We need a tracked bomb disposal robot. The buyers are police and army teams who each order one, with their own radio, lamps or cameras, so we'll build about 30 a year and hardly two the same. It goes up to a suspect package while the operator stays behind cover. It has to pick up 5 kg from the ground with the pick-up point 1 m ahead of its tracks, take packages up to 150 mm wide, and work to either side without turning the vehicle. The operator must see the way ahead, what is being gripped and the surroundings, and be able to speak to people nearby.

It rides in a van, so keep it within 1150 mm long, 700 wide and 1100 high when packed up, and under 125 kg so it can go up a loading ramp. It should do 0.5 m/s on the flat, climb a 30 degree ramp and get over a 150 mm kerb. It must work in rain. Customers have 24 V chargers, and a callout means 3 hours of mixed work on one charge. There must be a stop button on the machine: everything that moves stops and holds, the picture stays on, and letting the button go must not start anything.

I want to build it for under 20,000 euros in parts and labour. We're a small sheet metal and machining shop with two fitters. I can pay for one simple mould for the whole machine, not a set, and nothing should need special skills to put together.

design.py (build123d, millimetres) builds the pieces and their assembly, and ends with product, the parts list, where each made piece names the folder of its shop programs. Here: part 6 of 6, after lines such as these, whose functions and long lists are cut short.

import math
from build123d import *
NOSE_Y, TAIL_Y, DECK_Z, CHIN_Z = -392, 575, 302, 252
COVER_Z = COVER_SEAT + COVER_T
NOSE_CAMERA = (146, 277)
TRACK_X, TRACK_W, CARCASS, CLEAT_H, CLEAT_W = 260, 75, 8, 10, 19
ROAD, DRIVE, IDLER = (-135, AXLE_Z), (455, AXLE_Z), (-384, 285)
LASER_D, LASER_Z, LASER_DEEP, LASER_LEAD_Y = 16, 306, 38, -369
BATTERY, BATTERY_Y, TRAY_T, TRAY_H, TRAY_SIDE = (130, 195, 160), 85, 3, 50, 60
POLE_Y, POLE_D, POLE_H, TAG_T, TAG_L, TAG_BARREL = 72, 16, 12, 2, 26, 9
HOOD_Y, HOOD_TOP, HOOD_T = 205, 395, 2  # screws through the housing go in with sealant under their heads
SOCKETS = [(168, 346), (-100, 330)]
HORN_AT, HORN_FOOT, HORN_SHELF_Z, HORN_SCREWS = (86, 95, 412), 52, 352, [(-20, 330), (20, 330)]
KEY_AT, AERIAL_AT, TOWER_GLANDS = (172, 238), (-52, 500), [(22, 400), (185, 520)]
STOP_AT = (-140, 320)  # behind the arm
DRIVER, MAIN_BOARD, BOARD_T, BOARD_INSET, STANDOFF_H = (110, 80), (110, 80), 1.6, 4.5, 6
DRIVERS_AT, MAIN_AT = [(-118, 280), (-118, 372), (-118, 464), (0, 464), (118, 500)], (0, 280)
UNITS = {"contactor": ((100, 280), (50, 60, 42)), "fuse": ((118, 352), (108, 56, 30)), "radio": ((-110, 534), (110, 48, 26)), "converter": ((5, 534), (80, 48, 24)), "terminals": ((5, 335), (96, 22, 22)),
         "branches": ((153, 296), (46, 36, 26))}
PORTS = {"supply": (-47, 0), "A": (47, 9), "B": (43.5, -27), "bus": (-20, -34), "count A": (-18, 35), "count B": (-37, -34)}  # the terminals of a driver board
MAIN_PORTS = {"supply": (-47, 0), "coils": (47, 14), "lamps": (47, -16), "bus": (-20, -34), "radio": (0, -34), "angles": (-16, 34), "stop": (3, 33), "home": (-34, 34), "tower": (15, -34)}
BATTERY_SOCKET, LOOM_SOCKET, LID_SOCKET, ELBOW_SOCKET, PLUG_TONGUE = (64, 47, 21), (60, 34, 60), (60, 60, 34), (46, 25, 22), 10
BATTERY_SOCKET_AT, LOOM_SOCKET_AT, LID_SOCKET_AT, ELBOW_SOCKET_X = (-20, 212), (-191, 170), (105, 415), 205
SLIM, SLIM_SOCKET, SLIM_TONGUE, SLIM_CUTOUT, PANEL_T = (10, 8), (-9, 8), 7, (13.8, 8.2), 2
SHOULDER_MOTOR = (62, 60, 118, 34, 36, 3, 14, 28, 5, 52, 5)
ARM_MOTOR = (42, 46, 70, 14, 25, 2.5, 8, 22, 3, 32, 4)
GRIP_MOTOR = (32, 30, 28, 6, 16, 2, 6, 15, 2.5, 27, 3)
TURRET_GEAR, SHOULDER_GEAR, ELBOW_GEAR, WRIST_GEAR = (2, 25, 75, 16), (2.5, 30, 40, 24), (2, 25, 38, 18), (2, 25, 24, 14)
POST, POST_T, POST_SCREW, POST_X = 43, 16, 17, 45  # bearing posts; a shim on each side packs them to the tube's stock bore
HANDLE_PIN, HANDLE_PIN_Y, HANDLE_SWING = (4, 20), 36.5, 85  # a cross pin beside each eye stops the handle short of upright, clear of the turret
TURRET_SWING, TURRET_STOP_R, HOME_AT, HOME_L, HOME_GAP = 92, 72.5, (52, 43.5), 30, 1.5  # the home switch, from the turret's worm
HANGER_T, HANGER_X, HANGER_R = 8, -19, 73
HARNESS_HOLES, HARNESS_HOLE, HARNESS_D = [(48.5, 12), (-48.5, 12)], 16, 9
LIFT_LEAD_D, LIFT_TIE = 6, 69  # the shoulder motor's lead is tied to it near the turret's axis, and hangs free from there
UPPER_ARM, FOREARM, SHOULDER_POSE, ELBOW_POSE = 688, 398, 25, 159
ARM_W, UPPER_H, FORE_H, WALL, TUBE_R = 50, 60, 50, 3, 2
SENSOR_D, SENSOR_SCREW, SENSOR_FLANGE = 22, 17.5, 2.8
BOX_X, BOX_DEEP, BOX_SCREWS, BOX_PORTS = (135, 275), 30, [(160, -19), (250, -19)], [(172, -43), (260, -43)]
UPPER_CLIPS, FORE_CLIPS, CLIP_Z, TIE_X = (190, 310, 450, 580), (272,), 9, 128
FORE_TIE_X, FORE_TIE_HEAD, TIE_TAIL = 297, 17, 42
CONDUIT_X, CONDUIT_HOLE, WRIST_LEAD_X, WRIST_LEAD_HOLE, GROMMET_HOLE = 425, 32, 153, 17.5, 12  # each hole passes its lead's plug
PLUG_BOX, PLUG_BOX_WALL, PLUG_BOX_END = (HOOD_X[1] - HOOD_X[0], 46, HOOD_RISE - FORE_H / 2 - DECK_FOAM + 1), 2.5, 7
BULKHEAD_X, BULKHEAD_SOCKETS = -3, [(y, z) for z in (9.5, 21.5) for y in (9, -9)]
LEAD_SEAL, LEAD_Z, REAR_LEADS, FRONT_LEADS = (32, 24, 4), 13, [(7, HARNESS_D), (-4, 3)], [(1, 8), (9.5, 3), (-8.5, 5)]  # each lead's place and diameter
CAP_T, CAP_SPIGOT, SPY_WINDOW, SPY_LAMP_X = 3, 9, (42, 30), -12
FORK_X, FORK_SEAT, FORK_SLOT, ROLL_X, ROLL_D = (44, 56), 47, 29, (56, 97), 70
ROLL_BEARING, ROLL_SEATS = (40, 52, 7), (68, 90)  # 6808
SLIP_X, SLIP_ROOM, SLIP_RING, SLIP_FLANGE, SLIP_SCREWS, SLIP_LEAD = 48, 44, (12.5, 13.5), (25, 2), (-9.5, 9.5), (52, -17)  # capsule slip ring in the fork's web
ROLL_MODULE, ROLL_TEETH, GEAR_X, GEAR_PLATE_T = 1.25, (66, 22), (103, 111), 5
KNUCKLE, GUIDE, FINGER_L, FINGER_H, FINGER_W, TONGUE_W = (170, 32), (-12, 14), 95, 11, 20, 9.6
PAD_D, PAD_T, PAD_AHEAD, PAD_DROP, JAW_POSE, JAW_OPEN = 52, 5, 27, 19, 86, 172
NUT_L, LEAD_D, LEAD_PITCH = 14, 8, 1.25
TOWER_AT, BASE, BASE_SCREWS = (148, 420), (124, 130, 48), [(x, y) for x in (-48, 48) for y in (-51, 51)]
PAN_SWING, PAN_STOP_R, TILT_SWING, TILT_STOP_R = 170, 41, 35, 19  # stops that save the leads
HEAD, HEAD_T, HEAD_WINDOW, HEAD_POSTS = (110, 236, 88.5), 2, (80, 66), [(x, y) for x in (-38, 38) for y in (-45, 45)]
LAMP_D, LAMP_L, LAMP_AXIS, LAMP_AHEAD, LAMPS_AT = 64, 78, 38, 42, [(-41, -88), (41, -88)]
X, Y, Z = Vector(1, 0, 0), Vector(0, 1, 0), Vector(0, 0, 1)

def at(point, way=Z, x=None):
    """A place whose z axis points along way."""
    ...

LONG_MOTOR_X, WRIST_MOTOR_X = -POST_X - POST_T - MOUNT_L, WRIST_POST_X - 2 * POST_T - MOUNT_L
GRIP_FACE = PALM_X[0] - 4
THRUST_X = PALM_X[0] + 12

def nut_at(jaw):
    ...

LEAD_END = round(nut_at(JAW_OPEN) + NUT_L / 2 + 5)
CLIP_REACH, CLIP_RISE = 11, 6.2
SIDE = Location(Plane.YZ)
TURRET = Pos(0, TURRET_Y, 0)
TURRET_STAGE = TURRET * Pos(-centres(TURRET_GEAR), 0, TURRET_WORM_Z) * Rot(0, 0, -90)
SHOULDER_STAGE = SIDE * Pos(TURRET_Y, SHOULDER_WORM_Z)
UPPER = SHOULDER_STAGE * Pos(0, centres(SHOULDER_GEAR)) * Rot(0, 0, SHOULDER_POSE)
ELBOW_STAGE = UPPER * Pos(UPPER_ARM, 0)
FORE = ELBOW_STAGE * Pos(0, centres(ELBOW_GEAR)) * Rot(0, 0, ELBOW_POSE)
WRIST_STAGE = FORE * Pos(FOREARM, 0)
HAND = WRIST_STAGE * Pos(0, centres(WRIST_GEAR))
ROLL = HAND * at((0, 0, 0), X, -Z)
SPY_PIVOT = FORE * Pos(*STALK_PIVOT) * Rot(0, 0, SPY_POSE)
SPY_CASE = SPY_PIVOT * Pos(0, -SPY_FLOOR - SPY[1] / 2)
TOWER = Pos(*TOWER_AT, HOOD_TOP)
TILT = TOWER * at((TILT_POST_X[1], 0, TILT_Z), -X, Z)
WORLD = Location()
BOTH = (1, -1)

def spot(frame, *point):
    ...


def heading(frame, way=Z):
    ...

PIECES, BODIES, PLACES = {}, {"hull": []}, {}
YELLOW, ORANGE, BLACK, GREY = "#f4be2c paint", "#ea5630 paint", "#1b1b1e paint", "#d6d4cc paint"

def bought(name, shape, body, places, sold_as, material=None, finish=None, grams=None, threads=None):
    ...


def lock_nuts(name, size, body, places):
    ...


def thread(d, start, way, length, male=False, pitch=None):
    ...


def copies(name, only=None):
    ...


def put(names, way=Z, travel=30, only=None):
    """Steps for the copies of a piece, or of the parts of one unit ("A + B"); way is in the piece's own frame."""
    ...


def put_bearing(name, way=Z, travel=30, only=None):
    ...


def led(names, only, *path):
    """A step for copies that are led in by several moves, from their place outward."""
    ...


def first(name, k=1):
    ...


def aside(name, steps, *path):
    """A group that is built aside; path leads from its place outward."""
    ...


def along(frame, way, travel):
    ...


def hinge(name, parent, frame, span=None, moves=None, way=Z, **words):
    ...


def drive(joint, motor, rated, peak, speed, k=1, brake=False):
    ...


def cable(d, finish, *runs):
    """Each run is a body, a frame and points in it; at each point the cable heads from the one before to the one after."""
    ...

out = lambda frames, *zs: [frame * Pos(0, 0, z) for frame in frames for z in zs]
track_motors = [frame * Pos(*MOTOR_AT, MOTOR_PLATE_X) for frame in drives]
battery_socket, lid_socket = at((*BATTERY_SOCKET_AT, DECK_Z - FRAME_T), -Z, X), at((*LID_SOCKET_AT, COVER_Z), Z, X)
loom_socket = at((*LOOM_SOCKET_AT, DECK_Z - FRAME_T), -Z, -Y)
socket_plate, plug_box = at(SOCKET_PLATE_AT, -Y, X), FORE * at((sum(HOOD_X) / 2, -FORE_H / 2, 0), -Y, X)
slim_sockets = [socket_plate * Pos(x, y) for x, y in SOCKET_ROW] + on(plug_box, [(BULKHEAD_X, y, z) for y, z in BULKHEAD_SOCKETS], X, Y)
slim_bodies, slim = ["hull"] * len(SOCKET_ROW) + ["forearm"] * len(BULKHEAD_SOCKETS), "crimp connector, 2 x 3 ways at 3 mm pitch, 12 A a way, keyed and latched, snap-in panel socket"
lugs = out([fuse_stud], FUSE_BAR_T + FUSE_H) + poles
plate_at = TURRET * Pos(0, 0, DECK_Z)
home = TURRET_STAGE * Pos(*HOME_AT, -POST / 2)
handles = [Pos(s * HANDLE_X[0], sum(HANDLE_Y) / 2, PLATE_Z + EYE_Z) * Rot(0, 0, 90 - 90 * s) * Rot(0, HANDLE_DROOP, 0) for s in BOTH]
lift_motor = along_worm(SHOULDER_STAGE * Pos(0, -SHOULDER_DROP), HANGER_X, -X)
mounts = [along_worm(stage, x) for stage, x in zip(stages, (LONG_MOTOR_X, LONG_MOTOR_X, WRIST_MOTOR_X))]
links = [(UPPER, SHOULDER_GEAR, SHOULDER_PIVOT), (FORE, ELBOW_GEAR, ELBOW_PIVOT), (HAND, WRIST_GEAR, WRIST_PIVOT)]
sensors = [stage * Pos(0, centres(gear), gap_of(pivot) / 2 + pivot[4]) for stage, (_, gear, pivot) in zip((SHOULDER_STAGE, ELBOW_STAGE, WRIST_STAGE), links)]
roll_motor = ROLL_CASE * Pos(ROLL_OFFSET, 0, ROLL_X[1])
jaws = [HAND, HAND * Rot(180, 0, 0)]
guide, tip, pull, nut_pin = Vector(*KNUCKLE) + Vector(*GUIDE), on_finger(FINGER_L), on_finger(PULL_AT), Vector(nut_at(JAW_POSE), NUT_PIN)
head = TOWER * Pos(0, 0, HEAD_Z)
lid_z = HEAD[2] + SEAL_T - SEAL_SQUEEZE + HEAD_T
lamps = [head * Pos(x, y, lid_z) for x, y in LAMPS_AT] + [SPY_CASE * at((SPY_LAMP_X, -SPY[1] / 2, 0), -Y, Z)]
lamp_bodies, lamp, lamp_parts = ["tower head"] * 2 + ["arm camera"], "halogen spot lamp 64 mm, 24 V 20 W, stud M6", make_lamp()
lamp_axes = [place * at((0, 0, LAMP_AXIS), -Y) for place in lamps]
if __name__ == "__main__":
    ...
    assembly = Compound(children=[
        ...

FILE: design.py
        *bought("Lamp", lamp_parts[0], lamp_bodies, lamps, lamp, "aluminium", BLACK, 130, [thread(6, (0, 0, 0), -Z, 10, True)]),  # Lamp
        *bought("Lamp reflector", lamp_parts[1], lamp_bodies, lamp_axes, lamp, "aluminium", "chrome", 15),  # Lamp reflector
        *bought("Lamp lens", lamp_parts[2], lamp_bodies, out(lamp_axes, LAMP_AHEAD - 4), lamp, "glass", "clear", 10),  # Lamp lens
        *lock_nuts("Lamp nut", 6, lamp_bodies, [place * at((0, 0, -wall), -Z) for place, wall in zip(lamps, (HEAD_T, HEAD_T, WALL))]),  # Lamp nut
    ])


    # ------------------------------------------------------------ Order of assembly
    past_frame, past_arm = [(0, 0, 28), (0, -20, 0), (0, 0, 80)], [(0, 0, 60), (-200, 0, 0)]  # up through the rear opening; out of the hatch, on the far side of the stowed arm
    out_of_sump = lambda s: [(0, 0, 25), (-45 * s, 0, 0), (0, 0, 240)]

    def tyred(wheel, k, tyres):
        return first(wheel, k) + (put("Guide ring", -Z, 20, [k]) if wheel == "Drive wheel" else []) + put("Tyre", -Z, 15, [tyres - 1]) + put("Tyre", Z, 15, [tyres])

    def motor_posts(k, side, s):
        """The lower two are pressed into the strut, which goes over the axle housing."""
        cage = first("Chain strut", k) + put("Motor post", Z, 45, [4 * k - 1, 4 * k])
        return aside(f"{side} strut", cage, (-16 * s, 0, 0), (0, 0, 30), (-29 * s, 0, 0), (0, 0, 170)) + led("Motor post", [4 * k - 3, 4 * k - 2], (-60 * s, 0, 0), *past_frame) + put("Post screw", only=range(4 * k - 3, 4 * k + 1))

    def plate_screws(k, s):
        """The lower two are led under the motor."""
        return led("Motor plate screw", [4 * k - 3, 4 * k - 2], (-24 * s, 0, 0), *past_frame) + led("Motor plate screw", [4 * k - 1, 4 * k], (-24 * s, 0, 0), (0, 0, -45), (0, -110, 0), (0, 0, 250))

    def track_drive(k):
        four = range(4 * k - 3, 4 * k + 1)
        return first("Motor plate", k) + put("Track motor + Track motor shaft", -Z, 45, [k]) + put("Track motor screw", only=four) + put("Motor sprocket", Z, 35, [k]) + put("Sprocket set screw", Z, 12, [k])

    def worm_drive(k, motor, worm, n):
        """The worm between its posts, and its motor on the mount."""
        mount = aside(f"{motor} on its mount", first("Motor mount", k) + put(f"{motor} + {motor} shaft", -Z) + put("Mount screw", Z, 40, range(4 * k - 3, 4 * k + 1)), along(mounts[k - 1], -Z, 40))
        if worm == "Long worm":
            return first(worm, n) + put("Worm shim", Z, 20, [n]) + put_bearing("Worm", -Z, 60, [2 * k - 1, 2 * k]) + put("Worm post", -Z, 60, [2 * k - 1, 2 * k]) + mount
        return first(worm) + put("Worm shim", -Z, 70, [3]) + put_bearing("Worm", -Z, 70, [5]) + put("Worm post", -Z, 70, [5]) + put("Worm post", Z, 60, [6]) + put_bearing("Worm", Z, 50, [6]) + put("Worm circlip", -Z, 40) + mount

    def pivot(joint, k):
        return (first(f"{joint} fork") + [{"put": [f"{joint} wheel-1"], "from": heading(links[k - 1][0], -X), "travel": 110}] + put(f"{joint} shaft", Z, 75) + put(f"{joint} dowel", Z, 55)
                + put("Sensor magnet", Z, 10, [k]) + put(f"{joint} shim", Z, 15) + put_bearing(joint, Z, 15))

    def dowelled(name, way, dowels):
        return aside(f"{name} with its dowels", first(name) + put("Thrust dowel", -Z, 15, dowels), along(ELBOW_STAGE, way, 15))

    def cheeks(joint, k):
        near, far = f"Near {joint.lower()} cheek", f"Far {joint.lower()} cheek"
        plates = dowelled(near, Z, (1, 2)) + dowelled(far, -Z, (3, 4)) if joint == "Elbow" else put(near, Z, 15) + put(far, -Z, 15)
        return plates + put(f"{joint} cheek screw") + put("Angle sensor", Z, 10, [k]) + put("Sensor screw", Z, 10, [2 * k - 1, 2 * k])

    hull_steps = (
        first("Hull belly") + put("Near hull side") + put("Far hull side", -Z) + put("Sump", -Z) + put("Sump end", -Y) + aside("battery tray", first("Battery tray") + put("Tray nut", Z, 10), (0, 0, 260))
        + put("Socket plate", -X) + put("Deck frame") + led("Battery liner", range(1, 5), (0, 0, 260)) + led("Battery socket", [1], (0, 0, -10), (0, -100, 0), (0, 0, 80))
        + led("Loom socket", [1], (0, 0, -10), (80, -60, 0), (0, 0, 110)) + put("Socket screw", Z, 15) + led("Harness socket", range(1, 6), (0, 15, 0), (-60, 0, 0), (0, 0, 110))
        + put("Nose camera") + put("Nose nut", -Z) + put("Axle housing", Z, 60) + put("Housing screw") + motor_posts(1, "near", 1) + motor_posts(2, "far", -1)
        + [step for k, s in zip((1, 3), BOTH) for step in led("Axle bearing inner + Axle bearing outer", [k], (-25 * s, 0, 0), *out_of_sump(s))] + put("Axle sleeve", Z, 70) + put_bearing("Axle", Z, 30, [2, 4])
        + [step for k, s in enumerate(BOTH, 1) for name in ("Axle shim", "Axle sprocket") for step in led(name, [k], *out_of_sump(s))] + put("Drive axle", Z, 110) + put("Axle seal", Z, 70)
        + put("Sprocket key", -Z) + put("Axle washer", Z, 10, [1, 3]) + put("Axle screw", Z, 20, [1, 3]) + put("Wheel key", X, 10)
        + aside("near track drive", track_drive(1), (-42, 0, 0), (0, 0, 24), (0, -19, 0), (0, 0, 150)) + plate_screws(1, 1)
        + aside("far track drive", track_drive(2), (34, 0, 0), (0, 0, 150)) + plate_screws(2, -1)
        + [{"put": copies("Track chain"), "in_place": "opened"}]
        + [{"put": [f"Wheel carrier-{k}"], "from": [s, 0, 0], "travel": 20} for k, s in enumerate(BOTH, 1)]
        + put("Carrier screw") + put("Carrier nut", Z, 80) + put("Stud screw", Z, 90) + put("Lashing stud") + put("Road axle") + put("Road axle screw") + put("Jack lug", X) + put("Jack lug screw", Z, 90))
    for k, side, s in ((1, "Near", 1), (2, "Far", -1)):
        inner, outer, outward = [2 * k - 1], [2 * k], (90 * s, 0, 0)
        block = first(f"{side} idler block") + put("Idler axle", Z, 35, [k]) + put("Idler set screw", Z, 15, [k]) + (put("Aiming laser", Z, 35) if s > 0 else [])
        hull_steps += (
            aside(f"{side} idler block", block, (0, -150, 0)) + led("Jack plate", [k], outward) + put("Block washer", Z, 10, inner + outer) + put("Block screw", Z, 45, inner + outer)
            + aside(f"{side} jack screw", first("Jack screw", k) + put("Jack nut", -Z, 36, [k]), (0, 40, 0), outward)
            + aside(f"{side} drive wheel", tyred("Drive wheel", k, 2 * k), outward) + put("Axle washer", Z, 10, outer) + put("Axle screw", Z, 20, outer)
            + aside(f"{side} road wheel", tyred("Road wheel", k, 2 * k + 4) + put_bearing("Road", -Z, 35, inner) + put_bearing("Road", Z, 35, outer), outward)
            + aside(f"{side} idler", first("Idler wheel", k) + put_bearing("Idler", -Z, 25, inner) + put_bearing("Idler", Z, 25, outer), outward))
    hull_steps += put("Stub washer", Z, 20) + put("Stub screw") + put("Hub cap", Z, 15)
    for k in (1, 2):
        hull_steps += [{"group": f"track {k}", "steps": first("Track cords", k) + [{"put": [f"Track-{k}"], "in_place": "poured"}]}, {"put": [f"@track {k}"], "in_place": "wound"}]

    def under_arm(names):
        """Up from the batteries, across and out."""
        places = PLACES[names.split(" + ")[0]]
        return [step for k, place in enumerate(places, 1) for step in led(names, [k], (0, 0, 42), (-105 - place.position.X, 0, 0), *past_arm)]

    battery_steps = (  # through the hatch, on the far side of the stowed arm
        [{"put": [f"Battery-{k}"], "path": [[0, 0, 55], [-105 - s * BATTERY[0] / 2, 0, 0], [0, 0, 180], [-200, 0, 0]]} for k, s in enumerate(BOTH, 1)]
        + aside("battery strap", first("Battery strap") + put("Battery pad", -Z, 130), (0, 0, 182), (-400, 0, 0)) + put("Strap screw", Z, 15)
        + [step for names in ("Fuse bar + Fuse insulator + Fuse stud", "Terminal fuse", "Cable lug", "Pole screw", "Fuse nut", "Fuse boot", "Pole boot") for step in under_arm(names)]
        + led("Harness plug", range(1, 6), (0, -12, 0), (-32, 0, 0), (0, 0, 110), (200, 0, 0)) + led("Loom plug", [1], (0, -15, 0), (38, 0, 0), (0, 0, 30), *past_arm)
        + led("Battery plug", [1], (100, 0, 0), (0, -140, 0), (-240, 0, 0), *past_arm)
        + aside("hatch", first("Battery hatch") + put("Hatch gasket", -Z, 10), (0, 0, 10), (-440, 0, 0)) + put("Hatch screw", Z, 12))

    shoulder_steps = (
        first("Shoulder worm") + put("Worm key", X, 10) + put("Chain case", -X, 30) + put("Worm sprocket", -Z) + put("Worm shim", Z, 20, [4]) + put_bearing("Worm", -Z, 15, [7, 8]) + put("Shoulder post", -Z, 20)
        + aside("shoulder fork", pivot("Shoulder", 1), (0, 0, 30)) + cheeks("Shoulder", 1) + put("Turret foot", -Z, 40) + put("Foot bolt"))
    turret_steps = (
        first("Deck plate") + put_bearing("Slew", -Z, 15) + put("Bearing ring", -Z, 10) + put("Ring screw", Z, 15) + put("Stop pin", Z, 15, [1])
        + aside("sill", first("Hatch sill") + put("Sill nut", Z, 10), (0, 0, -10)) + put("Sill screw", Z, 10)
        + aside("shoulder", shoulder_steps, (0, 0, 20)) + put("Sealing bush", Z, 15) + put("Neck pin", -Z, 15) + put("Turret wheel", -Z, 20) + put("Neck screw", Z, 45) + put("Motor hanger", -Z, 20) + put("Hanger screw", Z, 50)
        + put("Shoulder motor + Shoulder motor shaft", -Z, 35) + put("Shoulder motor screw", Z, 20) + put("Lift sprocket") + put("Lift set screw", Z, 12) + [{"put": ["Lift chain-1"], "in_place": "opened"}]
        + [{"put": ["Lead tie-1"], "in_place": "tied"}] + put("Turret packing", -Y) + aside("turret drive", worm_drive(1, "Turret motor", "Long worm", 1), (-20, 0, 0), (0, 0, -20)) + put("Fence pin", Z, 10) + put("Worm screw", Z, 20)
        + aside("worm strap", first("Worm strap") + put("Home switch", Z, 30) + put("Home nut", Z, 25), (0, 0, -10)) + put("Worm strap screw", Z, 15))
    handle_steps = [step for k in (1, 2) for step in aside(f"handle {k}", first("Deck handle", k) + put("Handle eye", Y, 30, [2 * k - 1]) + put("Handle eye", -Y, 30, [2 * k]) + put("Handle pin", Z, 15, [2 * k - 1, 2 * k]), (0, 0, 20))]

    def past_rim(name, way, travel):
        """Off the housing's wall, and down through its rim."""
        return [step for k, place in enumerate(PLACES[name], 1) for step in led(name, [k], along(place, way, travel), (0, 0, -100))]

    cover_steps = (
        first("Deck cover") + put("Housing pin", Z, 10) + put("Cover gasket", -Z, 10) + put("Edge trim", Z, 10) + put("Standoff", Z, 10) + put("Gap pad", Z, 10) + put("Driver board", Z, 10) + put("Main board", Z, 10) + put("Board screw", Z, 10)
        + put("Contactor") + put("Fuse block") + put("Radio") + put("Converter") + put("Terminal strip") + put("Branch fuses") + put("Lid socket") + put("Unit screw", Z, 15) + put("Lid plug", X, 15) + put("Housing gasket", Z, 70))
    tilt_steps = (
        first("Tilt post") + put_bearing("Tilt", -Z, 15, [1]) + put_bearing("Tilt", Z, 15, [2]) + put("Stop pin", Z, 10, [4, 5]) + put("Tilt shaft") + put("Stop pin", Z, 10, [3]) + put("Tilt circlip", -Z, 10)
        + put("Tower motor + Tower motor shaft + Tower sensor", -Z, 20, [2]) + put("Tilt motor screw", Z, 20))
    platter_steps = first("Pan platter") + aside("tilt drive", tilt_steps, (0, 0, 20)) + put("Tilt post screw", Z, 20) + put("Dome pin", Z, 10)
    lid_steps = first("Head lid") + put("Head gasket", -Z, 10) + put("Lamp + Lamp reflector + Lamp lens", Z, 15, [1, 2]) + put("Lamp nut", Z, 15, [1, 2])
    head_steps = (
        first("Head case") + put("Head window", Z, 10) + put("Window screw", Z, 10) + put("Window nut", Z, 10) + put("Gland", Z, 15, [3]) + put("Vent plug", Z, 15, [1]) + put("Head nut", -Z, 10) + put("Zoom camera", Z, 90) + put("Zoom screw", Z, 15)
        + put("Head mat", -Z, 10) + put("Tilt yoke", -Z, 10) + put("Table screw", Z, 25) + put("Lid pillar", Z, 90) + aside("lid", lid_steps, (0, 0, 20)) + put("Lid screw", Z, 15))
    tower_steps = (
        first("Tower base") + put("Stop pin", Z, 15, [2]) + put("Earth screw", Z, 10) + put_bearing("Pan", Z, 15, [2])
        + aside("platter", platter_steps, (0, 0, 55))  # a tube anvil backs the upper inner ring through the empty lower seat
        + put_bearing("Pan", -Z, 30, [1])  # pressed by both rings at once, with the platter's rim on a ring anvil and a split packing between platter and base
        + put("Pan circlip", -Z, 25) + put("Access plug", Z, 50) + put("Tower cover", Z, 130) + put("Dome screw", Z, 45) + put("Tilt hub", Z, 20))
    housing_steps = (
        first("Rear housing") + put("Housing rim", -Z, 10) + put("Catch nut", Z, 10) + put("Side handle", Z, 10) + past_rim("Handle backing", Z, 20) + past_rim("Handle screw", Z, 30)
        + put("Socket", Z, 20) + put("Aerial base + Aerial", Z, 15) + put("Gland", Z, 15, [1, 2]) + put("Vent plug", Z, 15, [2]) + past_rim("Panel nut", -Z, 40) + put("Key switch", Z, 50) + put("Stop button", Z, 50) + led("Switch nut", [1, 2], (0, 0, -45), (0, 20, 0), (0, 0, -50))
        + put("Horn bracket", -Y, 10) + put("Bracket screw", Z, 15) + put("Bracket nut", Z, 12) + put("Horn + Horn cap", Z, 10) + put("Horn screw", Z, 15)
        + put("Tower motor + Tower motor shaft + Tower sensor", -Z, 100, [1]) + put("Pan motor screw", Z, 12) + aside("tower", tower_steps, (0, 0, 20)) + put("Base screw", Z, 15)
        + aside("head", head_steps, (-20, 0, 0)) + put("Yoke screw"))

    roll_steps = (
        first("Roll spindle") + put("Grip motor + Grip motor shaft", -Z, 85) + put("Grip motor screw", Z, 12) + put("Roll gear", -Z, 65) + put("Gear plate", -Z, 55)
        + put_bearing("Roll", -Z, 50, [2]) + put("Roll housing", -Z, 50) + put_bearing("Roll", -Z, 30, [1]) + put("Roll spacer", -Z, 20) + put("Roll circlip", -Z, 20))
    hand_steps = pivot("Wrist", 3) + put("Slip ring rotor + Slip ring stator", Z, 25) + put("Slip ring screw", Z, 15) + put("Lead bush", Z, 10) + put("Roll shield", Z, 10) + aside("roll joint", roll_steps, along(HAND, X, 15)) + put("Roll screw", Z, 60)
    gripper_steps = (
        put("Roll motor + Roll motor shaft", -Z, 20) + put("Roll motor screw", Z, 15) + put("Roll pinion", Z, 15) + put("Gear cover", Z, 35) + put("Gear cover screw", Z, 20)
        + put("Lead screw", Z, 20) + put("Thrust shaft washer + Thrust housing washer", Z, 70) + aside("palm", first("Palm") + put("Guide rod", Z, 30), along(HAND, X, 80)) + put("Palm screw", Z, 40) + put("Grip nut", X, 50) + put("Stop nut", Z, 15)
        + put("Finger link", X, 20, [1, 2]) + put("Short pin", Z, 25, [1, 2]) + put("Finger link", X, 20, [3, 4]) + put("Short pin", Z, 25, [3, 4]) + put("Finger tip", X, 40) + put("Short pin", Z, 25, [5, 6, 7, 8])
        + put("Pull link", Z, 10, [1, 3]) + put("Pull link", -Z, 10, [2, 4]) + put("Long pin", Z, 35) + put("Pin clip", -X, 8) + put("Jaw disc", Z, 10) + put("Jaw screw", Z, 15) + put("Finger pad", Z, 10))
    camera_steps = (
        first("Camera case") + put("Lamp + Lamp reflector + Lamp lens", Z, 15, [3]) + [{"put": ["Lamp nut-3"], "path": [along(SPY_CASE, Y, 12), along(SPY_CASE, X, 55)]}]
        + put("Arm camera", -Y, 140) + put("Camera foot", Y, 10) + put("Camera screw", Z, 15) + put("Camera spacer", Y, 25) + put("Camera bezel", -Z, 15) + put("Arm window", -Z, 10)
        + put("Camera back", -Z, 15) + put("Grommet", Z, 10) + put("Cap screw", Z, 12))
    junction_steps = first("Junction cover") + put("Blanking plug", Z, 10) + put("Metal plug", Z, 10) + put("Plug nut", -Z, 10) + put("Elbow socket", Z, 55) + put("Elbow socket screw", Z, 10) + put("Elbow plug", X, 15)
    plug_box_steps = (
        put("Plug box", Z, 10) + put("Plug box screw", Z, 35)
        + [step for k in range(6, 10) for name, travel in (("Harness socket", -11), ("Harness plug", 7.5)) for step in led(name, [k], along(plug_box, X, travel), along(plug_box, Z, 35))]
        + put("Front lead seal", Y) + put("Rear lead seal", Y) + aside("hood", first("Forearm hood") + put("Hood gasket", -Z, 80), along(FORE, -Y, 80)) + put("Hood screw", Z, 15))
    arm_steps = (  # each motor's lead is drawn through its hole as the drive goes in; the gear cases are packed with grease
        put("Upper arm tube", X, 50) + put("Upper arm screw", Z, 15) + put("Harness clip", Z, 10, range(1, 5)) + put("Clip washer", Z, 10, range(1, 5)) + put("Clip screw", Z, 10, range(1, 5))
        + aside("elbow drive", worm_drive(2, "Elbow motor", "Long worm", 2), along(UPPER, X, 295)) + put("Elbow packing", X, 165) + put("Elbow gear case", Y, 60) + put("Elbow case screw", Z, 12)
        + aside("elbow fork", pivot("Elbow", 2), along(UPPER, Y, 50)) + cheeks("Elbow", 2) + put("Elbow gear cap", Y, 60) + put("Elbow cap screw", Z, 60)
        + put("Conduit grommet", Z, 10) + aside("junction box", junction_steps, along(UPPER, -Y, 30)) + put("Junction screw", Z, 10) + [{"put": ["Arm tie-1"], "in_place": "tied"}] + put("Forearm tube", X, 50)
        + aside("wrist drive", worm_drive(3, "Wrist motor", "Wrist worm", 1), along(FORE, X, 210)) + put("Wrist packing", X, 110) + put("Wrist gear case", X, 45)
        + aside("hand", hand_steps, along(FORE, Y, 30)) + cheeks("Wrist", 3) + put("Wrist case screw", Z, 20) + put("Wrist gear cap", Y, 42) + put("Wrist cap screw", Z, 45)
        + put("Forearm screw", Z, 15) + plug_box_steps + put("Harness clip", Z, 10, [5]) + put("Clip washer", Z, 10, [5]) + put("Clip screw", Z, 10, [5]) + [{"put": ["Forearm tie-1"], "in_place": "tied"}]
        + gripper_steps
        + put("Camera stalk", -Y, 55) + put("Stalk screw", Z, 10) + aside("arm camera", camera_steps, along(FORE, -Y, 60)) + put("Clamp bolt", Z, 75) + put("Wing nut", Z, 20))
    order = (
        hull_steps + aside("turret", turret_steps, (0, 0, 130)) + put("Plate screw", Z, 20) + handle_steps + put("Eye screw", Z, 20)
        + aside("deck cover", cover_steps, (0, 0, 20)) + put("Cover screw", Z, 12) + aside("rear housing", housing_steps, (0, 0, 70))
        + put("Latch + Catch", Z, 20) + put("Catch screw", Z, 15) + put("Latch screw", Z, 20) + arm_steps + battery_steps)

    # ------------------------------------------------------------ Joints
    ends = [(1, "near", 1), (2, "far", -1)]
    fingers = [(1, "lower", jaws[0]), (2, "upper", jaws[1])]
    turns_to = lambda jaw: round((nut_at(JAW_POSE) - nut_at(jaw)) / LEAD_PITCH * 360)
    GRIP_SHUT, GRIP_OPEN = turns_to(0), turns_to(JAW_OPEN)
    nut_travel = [round(nut_at(jaw) - nut_pin.X, 2) for jaw in (0, JAW_OPEN)]
    joints = [
        hinge("turret", "hull", plate_at, [-TURRET_SWING, TURRET_SWING]), hinge("turret worm", "hull", TURRET_STAGE, way=X),
        hinge("shoulder", "turret", UPPER, [-10, 165], "upper arm"), hinge("shoulder worm", "turret", SHOULDER_STAGE, way=X), hinge("shoulder motor", "turret", lift_motor, way=-Z),
        hinge("elbow", "upper arm", FORE, [-160, 5], "forearm"), hinge("elbow worm", "upper arm", ELBOW_STAGE, way=X),
        hinge("wrist", "forearm", HAND, [-45, 135], after={"elbow": -90}), hinge("wrist worm", "forearm", WRIST_STAGE, way=X),  # with the arm stowed, the hand lies over the upper arm
        hinge("roll", "wrist", ROLL * Pos(0, 0, ROLL_SEATS[1]), moves="gripper"), hinge("roll pinion", "wrist", roll_motor),
        hinge("grip", "gripper", ROLL * Pos(0, 0, GRIP_FACE), [GRIP_OPEN, GRIP_SHUT], "lead screw"),
        hinge("grip nut", "gripper", HAND * Pos(nut_pin.X, 0), nut_travel, way=X, type="slide"),
        hinge("arm camera", "forearm", SPY_PIVOT, [-38, 4], holds_by=["Camera stalk-1", "Camera foot-1"]),
        hinge("pan", "hull", TOWER * Pos(0, 0, BASE[2]), [-PAN_SWING, PAN_SWING], "tower"), hinge("tilt", "tower", TILT, [-TILT_SWING, TILT_SWING], "tower head")]
    for k, side, s in ends:
        joints += [hinge(f"{side} {what}", "hull", SIDE * Pos(*where, s * x)) for what, where, x in (("track", DRIVE, TRACK_X), ("road wheel", ROAD, TRACK_X), ("idler", IDLER, TRACK_X))]
        joints += [hinge(f"{side} motor", "hull", track_motors[k - 1], way=s * Z), hinge(f"{side} handle", "hull", handles[k - 1], [0, HANDLE_SWING], way=-Y, holds_by="hand")]
    for k, side, jaw in fingers:
        joints += [hinge(f"{side} finger", "gripper", jaw * Pos(*KNUCKLE)), hinge(f"{side} guide", "gripper", jaw * Pos(guide)), hinge(f"{side} tip", f"{side} finger", jaw * Pos(tip)), hinge(f"{side} pull", "grip nut", jaw * Pos(nut_pin))]
    loops = [{"between": [f"{side} {a}", f"{side} {b}"], "at": spot(jaw, *point), "axis": heading(jaw)} for _, side, jaw in fingers for a, b, point in (("tip", "guide", tip + Vector(*GUIDE)), ("pull", "finger", pull))]
    couples = [
        {"follows": "turret worm", "drive": "turret", "ratio": -TURRET_GEAR[2], "between": ["Long worm-1", "Turret wheel-1"]},
        {"follows": "shoulder worm", "drive": "shoulder", "ratio": -SHOULDER_GEAR[2], "between": ["Shoulder worm-1", "Shoulder wheel-1"]},
        {"follows": "shoulder motor", "drive": "shoulder worm", "between": ["Lift sprocket-1", "Worm sprocket-1"], "belt": "Lift chain-1"},
        {"follows": "elbow worm", "drive": "elbow", "ratio": -ELBOW_GEAR[2], "between": ["Long worm-2", "Elbow wheel-1"]},
        {"follows": "wrist worm", "drive": "wrist", "ratio": -WRIST_GEAR[2], "between": ["Wrist worm-1", "Wrist wheel-1"]},
        {"follows": "roll pinion", "drive": "roll", "ratio": -ROLL_TEETH[0] / ROLL_TEETH[1], "between": ["Roll pinion-1", "Roll gear-1"]},
        {"follows": "grip nut", "drive": "grip", "ratio": -LEAD_PITCH / 360, "between": ["Grip nut-1", "Lead screw-1"]}]
    for k, side, _ in ends:
        couples += [
            {"follows": f"{side} motor", "drive": f"{side} track", "between": [f"Motor sprocket-{k}", f"Axle sprocket-{k}"], "belt": f"Track chain-{k}"},
            {"follows": f"{side} road wheel", "drive": f"{side} track", "between": [f"Tyre-{2 * k + 4}", f"Tyre-{2 * k}"], "belt": f"Track-{k}"},
            {"follows": f"{side} idler", "drive": f"{side} track", "between": [f"Idler wheel-{k}", f"Drive wheel-{k}"], "belt": f"Track-{k}"}]

    stops = [{"joint": "grip", "at": GRIP_SHUT, "between": ["Finger pad-1", "Finger pad-2"]}, {"joint": "grip nut", "at": nut_travel[1], "between": ["Grip nut-1", "Stop nut-1"]}]
    stops += [{"joint": "arm camera", "at": end, "between": ["Camera case-1", "Camera stalk-1"]} for end in (-38, 4)]
    for k, side, s in ends:
        stops += [{"joint": "turret", "at": s * TURRET_SWING, "between": ["Turret foot-1", "Stop pin-1"]}, {"joint": "pan", "at": s * PAN_SWING, "between": ["Pan platter-1", "Stop pin-2"]},
                  {"joint": "tilt", "at": s * TILT_SWING, "between": ["Stop pin-3", f"Stop pin-{6 - k}"]},
                  {"joint": f"{side} handle", "at": 0, "between": [f"Deck handle-{k}", "Deck plate-1"]}, {"joint": f"{side} handle", "at": HANDLE_SWING, "between": [f"Handle pin-{2 * k}", "Deck plate-1"]}]

    joins = [[a + "-1", b + "-1", "weld"] for a in ("Hull belly", "Deck frame") for b in ("Near hull side", "Far hull side")]
    joins += [["Deck frame-1", "Hull belly-1", "weld"], ["Battery tray-1", "Hull belly-1", "weld"], ["Socket plate-1", "Near hull side-1", "weld"], ["Housing rim-1", "Rear housing-1", "weld"]]
    joins += [[f"Tyre-{k + 1}", f"{('Drive', 'Road')[k // 4]} wheel-{k // 2 % 2 + 1}", "glue"] for k in range(8)]
    joins += [[a + "-1", b + "-1", "glue"] for a, b in (("Battery pad", "Battery strap"), ("Aiming laser", "Near idler block"), ("Housing gasket", "Deck cover"), ("Arm window", "Camera bezel"), ("Head window", "Head case"), ("Head gasket", "Head lid"),
                                                             ("Hood gasket", "Forearm hood"), ("Hatch gasket", "Battery hatch"), ("Cover gasket", "Deck cover"), ("Chain case", "Turret foot"), ("Shoulder fork", "Upper arm tube"), ("Elbow fork", "Forearm tube"))]
    joins += [[pin, seat + "-1", "press"] for name, seat in (("Tray nut", "Battery tray"), ("Catch nut", "Rear housing"), ("Sill nut", "Hatch sill"), ("Neck pin", "Turret foot"), ("Fence pin", "Deck plate"), ("Guide rod", "Palm"),
                                                             ("Housing pin", "Deck cover"), ("Dome pin", "Pan platter")) for pin in copies(name)]
    joins += [[pin, seat + "-1", "press"] for pin, seat in zip(copies("Stop pin"), ("Deck plate", "Tower base", "Tilt shaft", "Tilt post", "Tilt post"))] + [["Arm tie-1", "Upper arm tube-1", "tie"], ["Forearm tie-1", "Forearm tube-1", "tie"], ["Lead tie-1", "Shoulder motor-1", "tie"]]
    joins += [["Stop nut-1", "Lead screw-1", "glue"]]  # high-strength thread locker
    joins += [[pad, "Deck cover-1", "glue"] for pad in copies("Gap pad")]  # self-adhesive
    joins += [[liner, "Battery tray-1", "glue"] for liner in copies("Battery liner")]
    joins += [[boot, f"Battery-{k}", "press"] for boot, k in zip(copies("Pole boot"), (1, 2, 2))] + [["Fuse boot-1", "Terminal fuse-1", "press"], ["Access plug-1", "Tower base-1", "press"]]
    joins += [[socket, "Socket plate-1" if body == "hull" else "Plug box-1", "snap"] for socket, body in zip(copies("Harness socket"), slim_bodies)]
    for k, side, _ in ends:
        joins += [[f"Track-{k}", f"Track cords-{k}", "overmould"], [f"Finger pad-{k}", f"Jaw disc-{k}", "glue"], [f"Idler axle-{k}", f"{side.title()} idler block-1", "press"], [f"Axle seal-{k}", f"Axle housing-{k}", "press"]]
        joins += [[f"Sump-{k}", to, "weld"] for to in ("Hull belly-1", f"{side.title()} hull side-1", f"Sump end-{k}")] + [[f"Sump end-{k}", "Hull belly-1", "weld"]] + [[f"Guide ring-{k}", f"Drive wheel-{k}", "weld"]]
        joins += [[f"Hub cap-{k}", f"Road wheel-{k}", "press"]]
        joins += [[pin, f"Deck handle-{k}", "press"] for pin in copies("Handle pin", (2 * k - 1, 2 * k))]
        joins += [[dowel, f"{side.title()} elbow cheek-1", "press"] for dowel in copies("Thrust dowel", (2 * k - 1, 2 * k))]
        joins += [[post, f"Chain strut-{k}", "press"] for post in copies("Motor post", (4 * k - 1, 4 * k))]
    for k, joint in enumerate(("Shoulder", "Elbow", "Wrist"), 1):
        joins += [[f"{joint} shaft-1", f"{joint} wheel-1", "press"], [f"Sensor magnet-{k}", f"{joint} shaft-1", "glue"]] + [[dowel, f"{joint} fork-1", "press"] for dowel in copies(f"{joint} dowel")]
    joins += [[f"{wheel} bearing outer-{k + 1}", f"{wheel} wheel-{k // 2 + 1}", "press"] for wheel in ("Road", "Idler") for k in range(4)]
    joins += [[f"Pan bearing {which}-{k}", seat, "press"] for which, seat in (("outer", "Tower base-1"), ("inner", "Pan platter-1")) for k in (1, 2)]
    PIECES["Arm tie"]["flexible"] = PIECES["Forearm tie"]["flexible"] = PIECES["Lead tie"]["flexible"] = True
    PIECES["Lead screw"]["threads"] = [thread(LEAD_D, (0, 0, LEAD_END), -Z, LEAD_END - THRUST_X - 11.5, True)]
    PIECES["Grip nut"]["threads"] = [thread(LEAD_D, (-NUT_L / 2, 0, 0), X, NUT_L)]

    # ------------------------------------------------------------ Electrics
    # 24 V, 100 A: two 12 V 33 Ah batteries in series, through the fuse on its insulated stud and the battery plug to the fuse box and its minus bar, in 16 mm2. Every post has a boot.
    # The contactor feeds five ways of that box, one for each driver board: 40 A in 6 mm2 for drivers 1 and 2, 20 A in 2.5 mm2 for 3, and 15 A in 1.5 mm2 for 4 and 5.
    # 24 V, 10 A: from a way ahead of the contactor through the key switch to the main board and the converter. The batteries are charged through the far socket, behind the same fuse.
    # The stop button drops a self-holding relay on the main board, which feeds the contactor's coil and the four spring brakes (tracks, shoulder and roll; 0.7 A each): all drives stop and hold, and cameras and radio stay on.
    # Releasing the button starts nothing: only the key's sprung reset position picks the relay up. The controller reads the relay's output, drops every command when it falls, and waits for the console to arm it again.
    # 24 V for the lamps: from the main board, 1.7 A behind a slow 3 A fuse for the head's two and 0.8 A behind 2 A for the arm's, each with a switch that ramps them up.
    # 12 V, 8 A: from the converter to the radio and the terminal strip, and from there through a 2 A fuse to each camera; the laser shares the nose camera's. The radio drives the horn through the near socket.
    # 5 V, 0.5 A: each board's regulator, for encoders and angle sensors. The RS-485 lead also brings the drivers' regulators their 24 V, so both channels of every encoder are counted through an emergency stop.
    # That lead alone has six-way plugs, so it fits no sensor's socket.
    # Shoulder, elbow, wrist, pan and tilt have absolute sensors on the main board's inputs. The turret finds its zero at the home switch, and the grip when it shuts; the roll has no limit.
    # The stowed elbow lies beside the head: until the arm is raised clear of it, the controller keeps the pan between -25 and 45 degrees.
    # Each driver has a bridge of 30 A (50 A peak) and one of 10 A, with a fuse of its own. An amplifier across each shunt gives 0.1 and 0.4 V an ampere, by which it holds the joint's torque and the grip to the peak rating.
    # Driver 1: near track (23 A, in 4 mm2) and pan (1 A). Driver 2: far track and tilt. Driver 3: shoulder (9 A) and turret (5 A). Driver 4: elbow (5 A) and roll (1 A). Driver 5: wrist (5 A) and grip (1 A, through a 2 A fuse and the slip ring).
    # The loom plug takes the shoulder motor (two ways a pole), its brake, the turret motor, their encoders and the home switch: 19 of its 24 ways.
    # The white harness has 24 cores and four slim plugs at each end: wrist (8.6 A peak, in 0.75 mm2), roll with its brake, grip, and the camera with its lamp. Its three branches plug into the angle sensors.
    # The black harness runs from the fifth slim plug to the elbow's socket. With its slit bush out, either harness draws up through the turret's foot, plugs and all.
    # The lid plug on the deck cover takes all that the rear housing carries, in 24 ways, but for the aerial, which has its own on the radio.
    # Apart from those of battery and contactor, each lead is a sheath with all the cores of its load, plus and minus among them
    board_z, strip_z = COVER_Z + STANDOFF_H + BOARD_T, COVER_Z + UNITS["terminals"][1][2]
    fixed = lambda *points: ("hull", WORLD, *points)
    black, red, white = "black rubber", "red plastic", "#e8e6e0 plastic"

    def port(k, name):
        (x, y), (u, v) = (DRIVERS_AT + [MAIN_AT])[k - 1], (PORTS if k <= len(DRIVERS_AT) else MAIN_PORTS)[name]
        return x + u, y + v, board_z

    def strip(x):
        return x, UNITS["terminals"][0][1], strip_z

    def on_unit(kind, dx=0, dy=0):
        (x, y), size = UNITS[kind]
        return x + dx, y + dy, COVER_Z + size[2]

    def jumper(d, finish, a, b, crown=None):
        """A lead that arches from one terminal to another under the rear housing."""
        crown, third = crown or min(max(a[2], b[2]) + 3 * d + 10, HOOD_TOP - 12), (Vector(b) - Vector(a)) / 3
        lead = cable(d, finish, fixed(a, (a[0] + third.X, a[1] + third.Y, crown), (b[0] - third.X, b[1] - third.Y, crown), b))
        lead["through"][0][2], lead["through"][-1][2] = [0, 0, 1], [0, 0, -1]
        return lead

    def to_slot(start, x, y):
        """Up from a terminal, over, and down through the deck cover's slot at x, y."""
        u, v, z = start
        return start, (u, v, z + 14), ((u + x) / 2, (v + y) / 2, board_z + 46), (x, y, board_z + 12), (x, y, DECK_Z - 2)

    def contact(place, size, end, y=0, z=0):
        """Straight out of a socket's back (end -1) or its plug's (end 1)."""
        x = size[0] * (1.25 if end > 0 else -0.5)
        return [tuple(spot(place, x + end * reach, y, size[2] / 2 + z)) for reach in (0, 10)]

    def slim_contact(k, end, reach=10):
        """Straight out of the back of a slim socket (end -1) or of its plug (end 1)."""
        z = SLIM_SOCKET[1] + SLIM_TONGUE if end > 0 else SLIM_SOCKET[0]
        return [tuple(spot(slim_sockets[k - 1], 0, 0, z + end * step)) for step in (0, reach)]

    def under_deck(d, start, x, y, way_in):
        """From a terminal, through the deck cover's slot, to the back of a socket at the hull's side."""
        s = math.copysign(1, way_in[0][0])
        return cable(d, black, fixed(*to_slot(start, x, y), (x + 14 * s, y - 28, 280), (110 * s, 300, 276), (180 * s, 255, way_in[0][2]), *way_in[::-1]))

    def in_plug_box(start, k, end):
        """The loose cores from a lead's sheath to a socket or plug in the forearm's box."""
        return cable(3, white, ("forearm", plug_box, start), ("forearm", WORLD, *slim_contact(k, end, 3)[::-1]))

    def through_seal(end, lead):
        """Forward through the rear (end -1) or the front seal of the forearm's box."""
        return "forearm", plug_box, *[(end * (PLUG_BOX[0] / 2 + x), lead[0], LEAD_Z) for x in (-PLUG_BOX_END - 1, -PLUG_BOX_END / 2, 1)][::end]

    def up_the_turret(s):
        x, y = HARNESS_HOLES[0]
        return [(s * 44, 20, 225), (s * 36, 19, 268), (s * 40, 15, 292), (s * x, y, 322), (s * x, y, 334), (s * x, y, 348)]

    def to_lid_socket(d, finish, start, y, z):
        (u, v, w), (back, behind) = start, contact(lid_socket, LID_SOCKET, -1, y, z)
        return cable(d, finish, fixed(start, (u, v, w + 12), ((u + 50) / 2, (v + back[1]) / 2, 356), (50, back[1], back[2] + 14), behind, back))

    from_lid_plug = lambda y, z: contact(lid_socket, LID_SOCKET, 1, y, z)
    from_loom_plug = lambda y, z: contact(loom_socket, LOOM_SOCKET, 1, y, z)
    from_lug = lambda k: [tuple(spot(lugs[k], TAG_L + reach, 0, TAG_BARREL / 2 - 0.5)) for reach in (0, 10)]
    motor_end = lambda motor: -sum(motor[1:4])
    clip_line = (UPPER_H / 2 + CLIP_RISE, CLIP_Z + CLIP_REACH)
    harness_end, hand_lead = (PLUG_BOX_END + 1 - PLUG_BOX[0] / 2, REAR_LEADS[0][0], LEAD_Z), (PLUG_BOX[0] / 2 - PLUG_BOX_END - 1, FRONT_LEADS[0][0], LEAD_Z)
    breakout, lift_lead = (189, 70, 260), 0.5 - (SHOULDER_MOTOR[0] + LIFT_LEAD_D) / 2
    elbow_line = ELBOW_SOCKET[2] / 2 - UPPER_H / 2 - BOX_DEEP
    cables = [
        cable(10, black, fixed(*from_lug(1), (0, 13, 268), *from_lug(2)[::-1])),
        cable(10, red, fixed(*from_lug(0), (132, 146, 277), (134, 196, 281), (100, 221, 285), *contact(battery_socket, BATTERY_SOCKET, 1, -10)[::-1])),
        cable(10, black, fixed(*from_lug(3), (0, 172, 261), (22, 212, 258), (60, 236, 256), (112, 240, 262), (120, 214, 274), (98, 202, 284), *contact(battery_socket, BATTERY_SOCKET, 1, 10)[::-1])),
        cable(10, red, fixed(*contact(battery_socket, BATTERY_SOCKET, -1, -10), (-90, 246, 281), (-64, 300, 276), (16, 345, 278), *to_slot(on_unit("fuse", -44, 14), 42, 372)[::-1])),
        cable(10, black, fixed(*contact(battery_socket, BATTERY_SOCKET, -1, 10), (-108, 236, 276), (-84, 306, 266), (0, 342, 268), *to_slot(on_unit("fuse", -44, -14), 30, 362)[::-1])),
        jumper(10, red, on_unit("fuse", -24, -16), on_unit("contactor", -12)), jumper(10, red, on_unit("contactor", 12), on_unit("fuse", -4, -16)),
        *[jumper(d, black, on_unit("fuse", x, 14), port(k, "supply"), crown) for k, d, x, crown in ((1, 11, -28, 380), (2, 11, -14, 380), (3, 8, 0, 352), (4, 6, 12, 350), (5, 6, 24, 348))],
        jumper(4, black, on_unit("converter", -28), on_unit("radio", 30)), jumper(5, red, on_unit("converter"), strip(-40)), jumper(4, black, port(6, "lamps"), strip(40)),
        jumper(3, red, strip(-22), on_unit("branches", -12, -8), 366), jumper(3, black, on_unit("branches", -12, 8), strip(-13), 362), jumper(4, black, port(5, "B"), on_unit("branches", 12, 8), 350),
        jumper(3, black, on_unit("radio"), port(6, "radio")), jumper(3, black, on_unit("radio", 15), strip(-31)),
        jumper(3, black, on_unit("contactor", 0, -18), port(6, "coils")), *[jumper(3, black, port(6, "coils"), port(k, name), 350) for k, name in enumerate("AAAB", 1)],
        *[jumper(4, black, port(a, "bus"), port(b, "bus"), 345) for a, b in ((6, 1), (1, 2), (2, 3), (3, 4), (4, 5))],
        *[jumper(2.5, black, port(k, f"count {name}"), port(k, name)) for k, names in enumerate(("A", "A", "AB", "AB", "AB"), 1) for name in names],
        *[to_lid_socket(d, finish, start, y, z) for d, finish, start, y, z in (
            (5, red, on_unit("fuse", 40, 14), -11, 6), (4, red, port(6, "supply"), -11, -6), (4, red, on_unit("converter", 28), 11, 6), (4, red, port(6, "stop"), -4, 6),
            (4, black, on_unit("radio", 8), 11, -6), (4, black, port(1, "B"), -4, -6), (4, black, port(2, "B"), 4, -6), (6, black, strip(22), 4, 6), (3, black, port(6, "tower"), -18, 0))],
        cable(5, red, fixed(*from_lid_plug(-11, 6), (198, 388, 342), (188, 300, 342), (175, 256, 334), (172, 241, 340), (*KEY_AT, HOOD_TOP - 44))),
        cable(4, red, fixed(*from_lid_plug(-4, 6), (197, 402, 350), (160, 330, 372), (-20, 316, 372), (-100, 318, 368), (STOP_AT[0] + 10, STOP_AT[1], HOOD_TOP - 36))),
        cable(4, black, fixed(on_unit("radio", -30), (-136, 536, 350), (-120, 470, 372), (-66, 478, 362), (-54, 498, 370), (*AERIAL_AT, HOOD_TOP - 10))),
        cable(4, black, fixed(*from_lid_plug(-11, -6), (199, 380, 326), (192, 290, 330), (164, 252, 332), (166, 230, 341), (SOCKETS[0][0], HOOD_Y + 15, SOCKETS[0][1]))),
        cable(5, red, fixed(*from_lid_plug(-4, -6), (200, 396, 336), (170, 300, 366), (60, 244, 372), (-60, 250, 366), (-96, 238, 340), (SOCKETS[1][0], HOOD_Y + 15, SOCKETS[1][1]))),
        cable(4, "#7a5a3a plastic", fixed((HORN_AT[0] + 34, 185, HORN_AT[2]), (138, 182, 400), (146, 168, 365), (158, 168, 348), (167, 180, 346), (SOCKETS[0][0], HOOD_Y - 14, SOCKETS[0][1]))),

        cable(10, black, fixed(*to_slot(port(1, "A"), -22, 380), (-32, 400, 290), (-66, 456, 289), (-90, 492, 286), (-95, 504, 270))),
        cable(10, black, fixed(*to_slot(port(2, "A"), 20, 390), (40, 396, 291), (76, 400, 290), (92, 403, 283), (95, 403, 270))),
        *[under_deck(*lead, contact(loom_socket, LOOM_SOCKET, -1, y, z)) for *lead, y, z in ((6, port(3, "A"), -20, 364, 0, 12), (5, port(3, "B"), -12, 358, -6, -8), (3, port(6, "home"), -2, 358, -6, -18))],
        *[under_deck(*lead, slim_contact(k, -1)) for *lead, k in ((5, port(5, "A"), 14, 376, 1), (4, port(4, "B"), 6, 372, 2), (4, on_unit("branches", 12, -8), 12, 366, 3), (4, port(6, "angles"), 8, 358, 3),
                                                                 (4, strip(13), 18, 358, 4), (6, port(4, "A"), -6, 368, 5))],
        cable(5, black, fixed(*from_loom_plug(-6, -8), (-194, 0, 277), (-170, -36, 278), (-135, -36, 279)), ("hull", mounts[0], (0, 0.4 * ARM_MOTOR[0], motor_end(ARM_MOTOR) + 7))),

        cable(3, black, fixed(*from_loom_plug(-6, -18), (-190, -20, 286), (-160, -130, 280), (-150, -280, 272), (-110, -318, 236), (-60, -310, 213)), ("hull", home, (0, 0, -35), (0, 0, (POST - TURRET_GEAR[3]) / 2 - HANGER_T - HOME_GAP - HOME_L))),
        cable(LIFT_LEAD_D, black, fixed(*from_loom_plug(0, 12), (-190, 40, 244), (-186, -10, 200), (-178, -60, 140), (-165, -120, 112), (-150, -190, 128), (-90, -235, 158), (-35, -248, 170)),
              ("turret", lift_motor, (lift_lead - 5, 0, 28 - LIFT_TIE), (lift_lead, 0, 6 - LIFT_TIE), (lift_lead, 0, -6 - LIFT_TIE), (lift_lead, 0, -130), (-52, 0, -172), (-45, 0, -193), (-25, 0, -195))),
        cable(4, black, fixed(*to_slot(strip(4), 24, 376), (52, 350, 286), (146, 300, 268), (152, 230, 268), (152, 150, 268), (154, 0, 266), (154, -250, 268), (146, -335, 277), (NOSE_CAMERA[0], NOSE_Y + 26, NOSE_CAMERA[1]))),
        cable(3, black, fixed(*to_slot(strip(31), 32, 382), (58, 356, 288), (154, 305, 270), (160, 230, 268), (160, 150, 266), (164, 0, 262), (168, -250, 258), (180, -300, 232), (194, -345, 242), (195.5, -365, 252), (195.5, LASER_LEAD_Y, 268), (195.5, LASER_LEAD_Y, 298),
                              (195.5, -372, 304.5), (195.5, -376, LASER_Z))),

        *[cable(4, white, fixed(*slim_contact(k, 1), breakout)) for k in (1, 3, 4)],
        cable(HARNESS_D, white, fixed(*slim_contact(2, 1), breakout, (186, 10, 236), (180, -35, 190), (150, -62, 130), (90, -62, 104), (28, -88, 104), (16, -145, 114), (52, -198, 152)),
              ("turret", TURRET, *up_the_turret(1), (54, 16, 380), (80, 24, 438), (60, 46, 478)),
              ("upper arm", UPPER, (100, 42, 28), (TIE_X, UPPER_H / 2 + 4.5, ARM_W / 2 - 4.5), *[(x + u, *clip_line) for x in UPPER_CLIPS for u in (-8, 8)], (636, 58, 38), (672, 104, 66)),
              ("forearm", FORE, (2, -62, 66), (52, -44, 56), (74, -39, 26), (86, -38, 10)), through_seal(-1, REAR_LEADS[0]), ("forearm", WORLD, slim_contact(6, -1)[0])),
        *[in_plug_box(harness_end, k, -1) for k in (7, 8, 9)], in_plug_box(hand_lead, 8, 1),
        cable(8, white, ("forearm", WORLD, slim_contact(6, 1)[0]), through_seal(1, FRONT_LEADS[0]), ("forearm", FORE, (200, -35, 4), (FORE_CLIPS[0] - 8, -31.2, 8), (FORE_CLIPS[0] + 8, -31.2, 8), (FORE_TIE_X, -29, 8), (FORE_TIE_X + 8, -29.5, 8), (340, -44, 4), (390, -52, -20), (425, -34, -62)),
              ("wrist", HAND, (10, -50, -84), (30, -24, -68))),
        cable(HARNESS_D, black, fixed(*slim_contact(5, 1), (189, 60, 220), (188, -5, 178), (168, -42, 118), (100, -44, 92), (-30, -48, 93), (-105, -90, 103), (-108, -150, 116), (-56, -198, 152)),
              ("turret", TURRET, *up_the_turret(-1), (-54, 10, 385), (-62, 30, 440), (-56, 66, 440)),
              ("upper arm", UPPER, (105, -48, -16), (140, elbow_line + 2, -2), (ELBOW_SOCKET_X - ELBOW_SOCKET[0] / 2, elbow_line, 0))),
        cable(7, black, ("upper arm", UPPER, (ELBOW_SOCKET_X + 1.25 * ELBOW_SOCKET[0], elbow_line, 0), (280, elbow_line, 0), (330, -66, 0), (400, -74, 0), (CONDUIT_X - 2, -54, 0), (CONDUIT_X, -34, 0), (CONDUIT_X, -23, 0),
                         (CONDUIT_X + 12, -4, 0), (UPPER_ARM + LONG_MOTOR_X + motor_end(ARM_MOTOR), 0, 0))),
        cable(3, black, ("turret", TURRET, (54, 16, 380), (48, 6, 388)), ("turret", sensors[0], (0, -SENSOR_D / 2, 5.5))),
        cable(3, black, ("upper arm", sensors[1], (-4, 10.2, 5.5)), ("upper arm", UPPER, (680, 78, 46), (678, 106, 58)), ("forearm", FORE, (6, -68, 56), (50, -52, 48), (72, -46, 16), (86, -39, -2)), through_seal(-1, REAR_LEADS[1]), ("forearm", WORLD, slim_contact(7, -1)[0])),
        cable(3, black, ("forearm", plug_box, harness_end, (-18, 0, 20), (BULKHEAD_X - 1, 0, PLUG_BOX[2] + 0.5), (12, 0, 22)), through_seal(1, FRONT_LEADS[1]), ("forearm", FORE, (200, -39, 14), (280, -40, 20), (350, -38, 32), (380, -16, 42), (394, 12, 41)), ("forearm", sensors[2], (0, -SENSOR_D / 2, 5.5))),
        cable(5, black, ("forearm", WORLD, *slim_contact(7, 1, 3)), ("forearm", FORE, (WRIST_LEAD_X, -29, -3), (WRIST_LEAD_X + 1, -19, 0), (162, -7, 0), (FOREARM + WRIST_MOTOR_X + motor_end(ARM_MOTOR), -4, 0))),
        cable(3.5, black, ("wrist", HAND, (10, -50, -84), (28, -62, -48), (48, -56, -8), (SLIP_LEAD[0], -40, 0), (SLIP_LEAD[0], -30, 0),
                           (SLIP_LEAD[0], -21, 0), (SLIP_X + 1, SLIP_LEAD[1], 0), (FORK_X[0] - 3, SLIP_LEAD[1], 0), (37, -13, 0), (37, -SLIP_RING[0] / 2, 0))),
        cable(2, black, ("gripper", HAND, (SLIP_X + SLIP_FLANGE[1] + 1.5, 0, 0), (GRIP_FACE + motor_end(GRIP_MOTOR), 0, 0))),
        cable(5, black, ("forearm", WORLD, *slim_contact(9, 1, 3)), through_seal(1, FRONT_LEADS[2]), ("forearm", FORE, (183, -46, -8), (184, -72, -8), (166, -85, -6), (110, -80, -2), (56, -98, 0)),
              ("arm camera", SPY_CASE, (-160, 12, 0), (-140, 0, 0), (-110, 0, 0), (-17, 0, 0))),
        cable(2.5, black, ("arm camera", SPY_CASE, (-17, 4, 0), (-32, 0, 0), (-32, -13, 0), (-22, -15, 0), (SPY_LAMP_X, -15, 0))),

        cable(4, black, fixed(*from_lid_plug(4, 6), (198, 436, 344), (168, 474, 356), (60, 468, 368), (32, 434, 376), (42, 421, 376.5), (56, 420, 376.5))),
        cable(6, "#b9b29a plastic", fixed(*from_lid_plug(11, 6), (197, 444, 334), (160, 456, 344), (70, 448, 346), (30, 412, 350), (22, 400, 372), (22, 400, 390), (22, 400, 420), (24, 400, 525), (49, 402, 579), (74, 412, 535), (80, 436, 470)),
              ("tower", TOWER, (-50, 72, 78), (-22, 100, 140)), ("tower head", head, (-4, 165, -20), (0, 170, 14), (0, 142, 30), (0, 105, 30), (0, -26, 30))),
        cable(6, "#b9b29a plastic", fixed(*from_lid_plug(11, -6), (200, 446, 320), (197, 500, 332), (187, 519, 358), (185, 520, 385), (185, 520, 418), (160, 540, 460), (150, 535, 505), (190, 525, 490), (225, 500, 462), (256, 466, 470), (262, 448, 505)),
              ("tower", TOWER, (95, 21, 135), (66, 20, 140), (45, 20, 140), (13, 14, 140))),
        *[cable(2.5, black, ("tower head", head, (0.3 * x, -26, 50), (0.6 * x, -8, 56), (x, -24, 64), (x, -70, 72), (x, y, lid_z - 10))) for x, y in LAMPS_AT]]


    product = {
        "name": "Tracked bomb disposal robot",
        "yearly": 30,
        "pieces": PIECES,
        "bodies": BODIES,
        "joins": joins,
        "joints": joints,
        "loops": loops,
        "couples": couples,
        "stops": stops,
        "drives": [
            drive("near track", "Track motor", 55, 110, 390, 1, True), drive("far track", "Track motor", 55, 110, 390, 2, True),
            drive("turret", "Turret motor", 80, 160, 12), drive("shoulder", "Shoulder motor", 220, 400, 11, brake=True), drive("elbow", "Elbow motor", 95, 170, 15), drive("wrist", "Wrist motor", 35, 60, 25),
            drive("roll", "Roll motor", 10, 18, 60, brake=True), drive("grip", "Grip motor", 2.2, 4, 540), drive("pan", "Tower motor", 3.5, 7, 30, 1), drive("tilt", "Tower motor", 3.5, 7, 30, 2)],
        "tools": [{"on": "Palm-1", "at": spot(HAND, tip.X + PAD_AHEAD, 0, 0), "payload_kg": 5}],
        "cables": cables,
        "order": order,
        "show": [
            {"move": {"near track": 180, "far track": 180, "pan": 40, "tilt": -15}, "seconds": 1},
            {"move": {"shoulder": 110, "elbow": -75, "wrist": 40, "grip": GRIP_OPEN, "pan": 0}, "seconds": 2},
            {"move": {"roll": 90}, "seconds": 0.6},
            {"move": {"grip": turns_to(50)}, "seconds": 0.7},
            {"move": {"shoulder": 60, "elbow": -50, "wrist": -10, "turret": -60, "pan": -50, "tilt": 10}, "seconds": 1.5},
            {"move": {"near track": 0, "far track": 0}, "seconds": 1}],
        "spec": {"grams": 100000, "volts": 24, "run_hours": 3},
    }
